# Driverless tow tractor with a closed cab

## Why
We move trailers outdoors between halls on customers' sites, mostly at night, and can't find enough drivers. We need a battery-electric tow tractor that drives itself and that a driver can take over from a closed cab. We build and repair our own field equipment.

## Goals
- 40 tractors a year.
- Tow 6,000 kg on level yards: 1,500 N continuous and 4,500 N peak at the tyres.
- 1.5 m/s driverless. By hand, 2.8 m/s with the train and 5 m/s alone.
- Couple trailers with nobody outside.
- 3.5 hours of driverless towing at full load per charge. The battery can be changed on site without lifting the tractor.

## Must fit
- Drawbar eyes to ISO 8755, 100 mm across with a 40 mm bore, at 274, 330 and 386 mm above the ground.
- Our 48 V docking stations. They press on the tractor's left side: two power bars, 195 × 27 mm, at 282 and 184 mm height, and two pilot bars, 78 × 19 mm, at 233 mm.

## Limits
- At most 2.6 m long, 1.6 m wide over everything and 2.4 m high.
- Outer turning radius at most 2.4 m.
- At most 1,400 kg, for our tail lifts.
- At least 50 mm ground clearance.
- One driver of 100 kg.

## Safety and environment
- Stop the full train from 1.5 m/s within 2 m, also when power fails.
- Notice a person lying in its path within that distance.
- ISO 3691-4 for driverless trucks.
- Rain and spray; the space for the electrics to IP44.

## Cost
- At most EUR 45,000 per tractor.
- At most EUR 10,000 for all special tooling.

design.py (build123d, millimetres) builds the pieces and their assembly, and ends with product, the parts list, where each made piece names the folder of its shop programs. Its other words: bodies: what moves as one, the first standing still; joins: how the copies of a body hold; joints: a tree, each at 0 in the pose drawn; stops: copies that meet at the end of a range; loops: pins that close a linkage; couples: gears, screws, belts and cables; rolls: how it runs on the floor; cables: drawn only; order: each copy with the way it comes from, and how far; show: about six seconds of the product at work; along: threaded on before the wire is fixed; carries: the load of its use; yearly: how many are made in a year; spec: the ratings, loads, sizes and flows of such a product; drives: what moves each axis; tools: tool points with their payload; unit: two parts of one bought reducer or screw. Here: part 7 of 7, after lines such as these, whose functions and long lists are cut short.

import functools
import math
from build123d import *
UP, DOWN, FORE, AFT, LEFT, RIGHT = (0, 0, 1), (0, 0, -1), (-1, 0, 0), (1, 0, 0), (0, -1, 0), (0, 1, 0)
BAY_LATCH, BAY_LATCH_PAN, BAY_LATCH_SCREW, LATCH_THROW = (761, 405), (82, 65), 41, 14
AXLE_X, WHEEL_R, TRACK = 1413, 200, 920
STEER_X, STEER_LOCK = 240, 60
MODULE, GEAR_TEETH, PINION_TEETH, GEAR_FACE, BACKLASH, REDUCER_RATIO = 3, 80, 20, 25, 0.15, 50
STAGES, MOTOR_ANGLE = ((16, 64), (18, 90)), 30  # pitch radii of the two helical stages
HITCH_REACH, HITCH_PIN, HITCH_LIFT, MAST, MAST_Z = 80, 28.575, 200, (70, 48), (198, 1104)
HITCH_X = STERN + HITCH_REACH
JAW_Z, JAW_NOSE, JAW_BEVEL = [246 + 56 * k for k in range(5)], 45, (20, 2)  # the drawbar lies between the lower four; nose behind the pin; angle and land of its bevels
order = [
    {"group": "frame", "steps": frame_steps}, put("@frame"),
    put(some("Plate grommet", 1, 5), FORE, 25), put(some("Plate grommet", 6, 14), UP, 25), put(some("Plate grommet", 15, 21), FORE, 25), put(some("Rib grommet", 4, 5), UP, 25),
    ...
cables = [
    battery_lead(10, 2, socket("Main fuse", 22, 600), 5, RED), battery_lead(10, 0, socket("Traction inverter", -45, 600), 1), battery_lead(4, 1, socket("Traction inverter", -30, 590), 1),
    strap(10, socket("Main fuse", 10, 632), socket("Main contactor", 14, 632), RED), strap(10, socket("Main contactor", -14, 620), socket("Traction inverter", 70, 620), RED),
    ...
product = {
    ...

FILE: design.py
    "couples": [
        {"follows": "pinion", "drive": "steering", "ratio": -GEAR_TEETH / PINION_TEETH, "between": ["Steering pinion-1", "Steering gear-1"]},
        {"follows": "servo rotor", "drive": "pinion", "ratio": REDUCER_RATIO, "between": ["Reducer input-1", "Reducer output-1"], "unit": True},
        {"follows": "right wheel", "drive": "left wheel", "ratio": 1, "between": ["Right half shaft-1", "Differential-1"], "unit": True},  # in a bend the differential parts them, and its case turns at their mean
        {"follows": "layshaft", "drive": "left wheel", "ratio": -STAGES[1][1] / STAGES[1][0], "between": ["Layshaft-1", "Differential-1"], "unit": True},
        {"follows": "motor rotor", "drive": "layshaft", "ratio": -STAGES[0][1] / STAGES[0][0], "between": ["Input pinion-1", "Layshaft-1"], "unit": True},
    ],
    "drives": [
        {"joint": "steering", "by": ["Servo stator-1", "Servo rotor-1"], "rated": 400, "peak": 500, "speed": 90},
        {"joint": "left wheel", "by": ["Motor stator-1", "Motor rotor-1"], "rated": 300, "peak": 900, "speed": 1430, "brake": True},  # the torque of both rear wheels together
        {"joint": "hitch pin", "by": ["Actuator-1", "Actuator rod-1"], "rated": 1500, "peak": 1500, "speed": 30},
    ],
    "tools": [{"on": "Hitch jaw-2", "at": [HITCH_X, 0, JAW_Z[1]], "payload_kg": 100}],  # the drawbar's weight; the 6 t of trailers roll on their own wheels
    "rolls": {"along": list(FORE), "wheels": [["front wheel", "Tyre-1"], ["left wheel", "Tyre-2"], ["right wheel", "Tyre-3"]]},
    "carries": [{"on": ["Seat-1"], "newtons": 1000}],
    "cables": cables,
    "order": order,
    "show": [
        {"move": {"hitch pin": HITCH_LIFT}, "seconds": 0.8}, {"move": {"roll": -400}, "seconds": 1}, {"move": {"hitch pin": 0}, "seconds": 0.7}, {"light": True, "seconds": 0.3},
        {"move": {"roll": 900}, "seconds": 1.5}, {"move": {"steering": 50, "steering wheel": 200}, "seconds": 0.7}, {"move": {"steering": -50, "steering wheel": -200}, "seconds": 1.1},
        {"move": {"steering": 0, "steering wheel": 0, "left latch": LATCH_THROW, "battery latch": LATCH_THROW}, "seconds": 0.6}, {"move": {"left door": 60, "battery door": 90}, "seconds": 1},
    ],
    "spec": {
        "grams": 1100000,
        "volts": 48,
        "ip": 44,  # of the shut cab, which houses the electrics; the frame is open below, and what is fitted there is sealed by itself
        "loads": [{"on": "Hitch pin-1", "newtons": 4500, "way": list(AFT), "at": [HITCH_X, 0, 330]},
                  {"on": "Front axle-1", "newtons": 3700, "way": list(AFT), "at": [STEER_X, 0, WHEEL_R]}],  # the peak pull, and a stop
    },
}
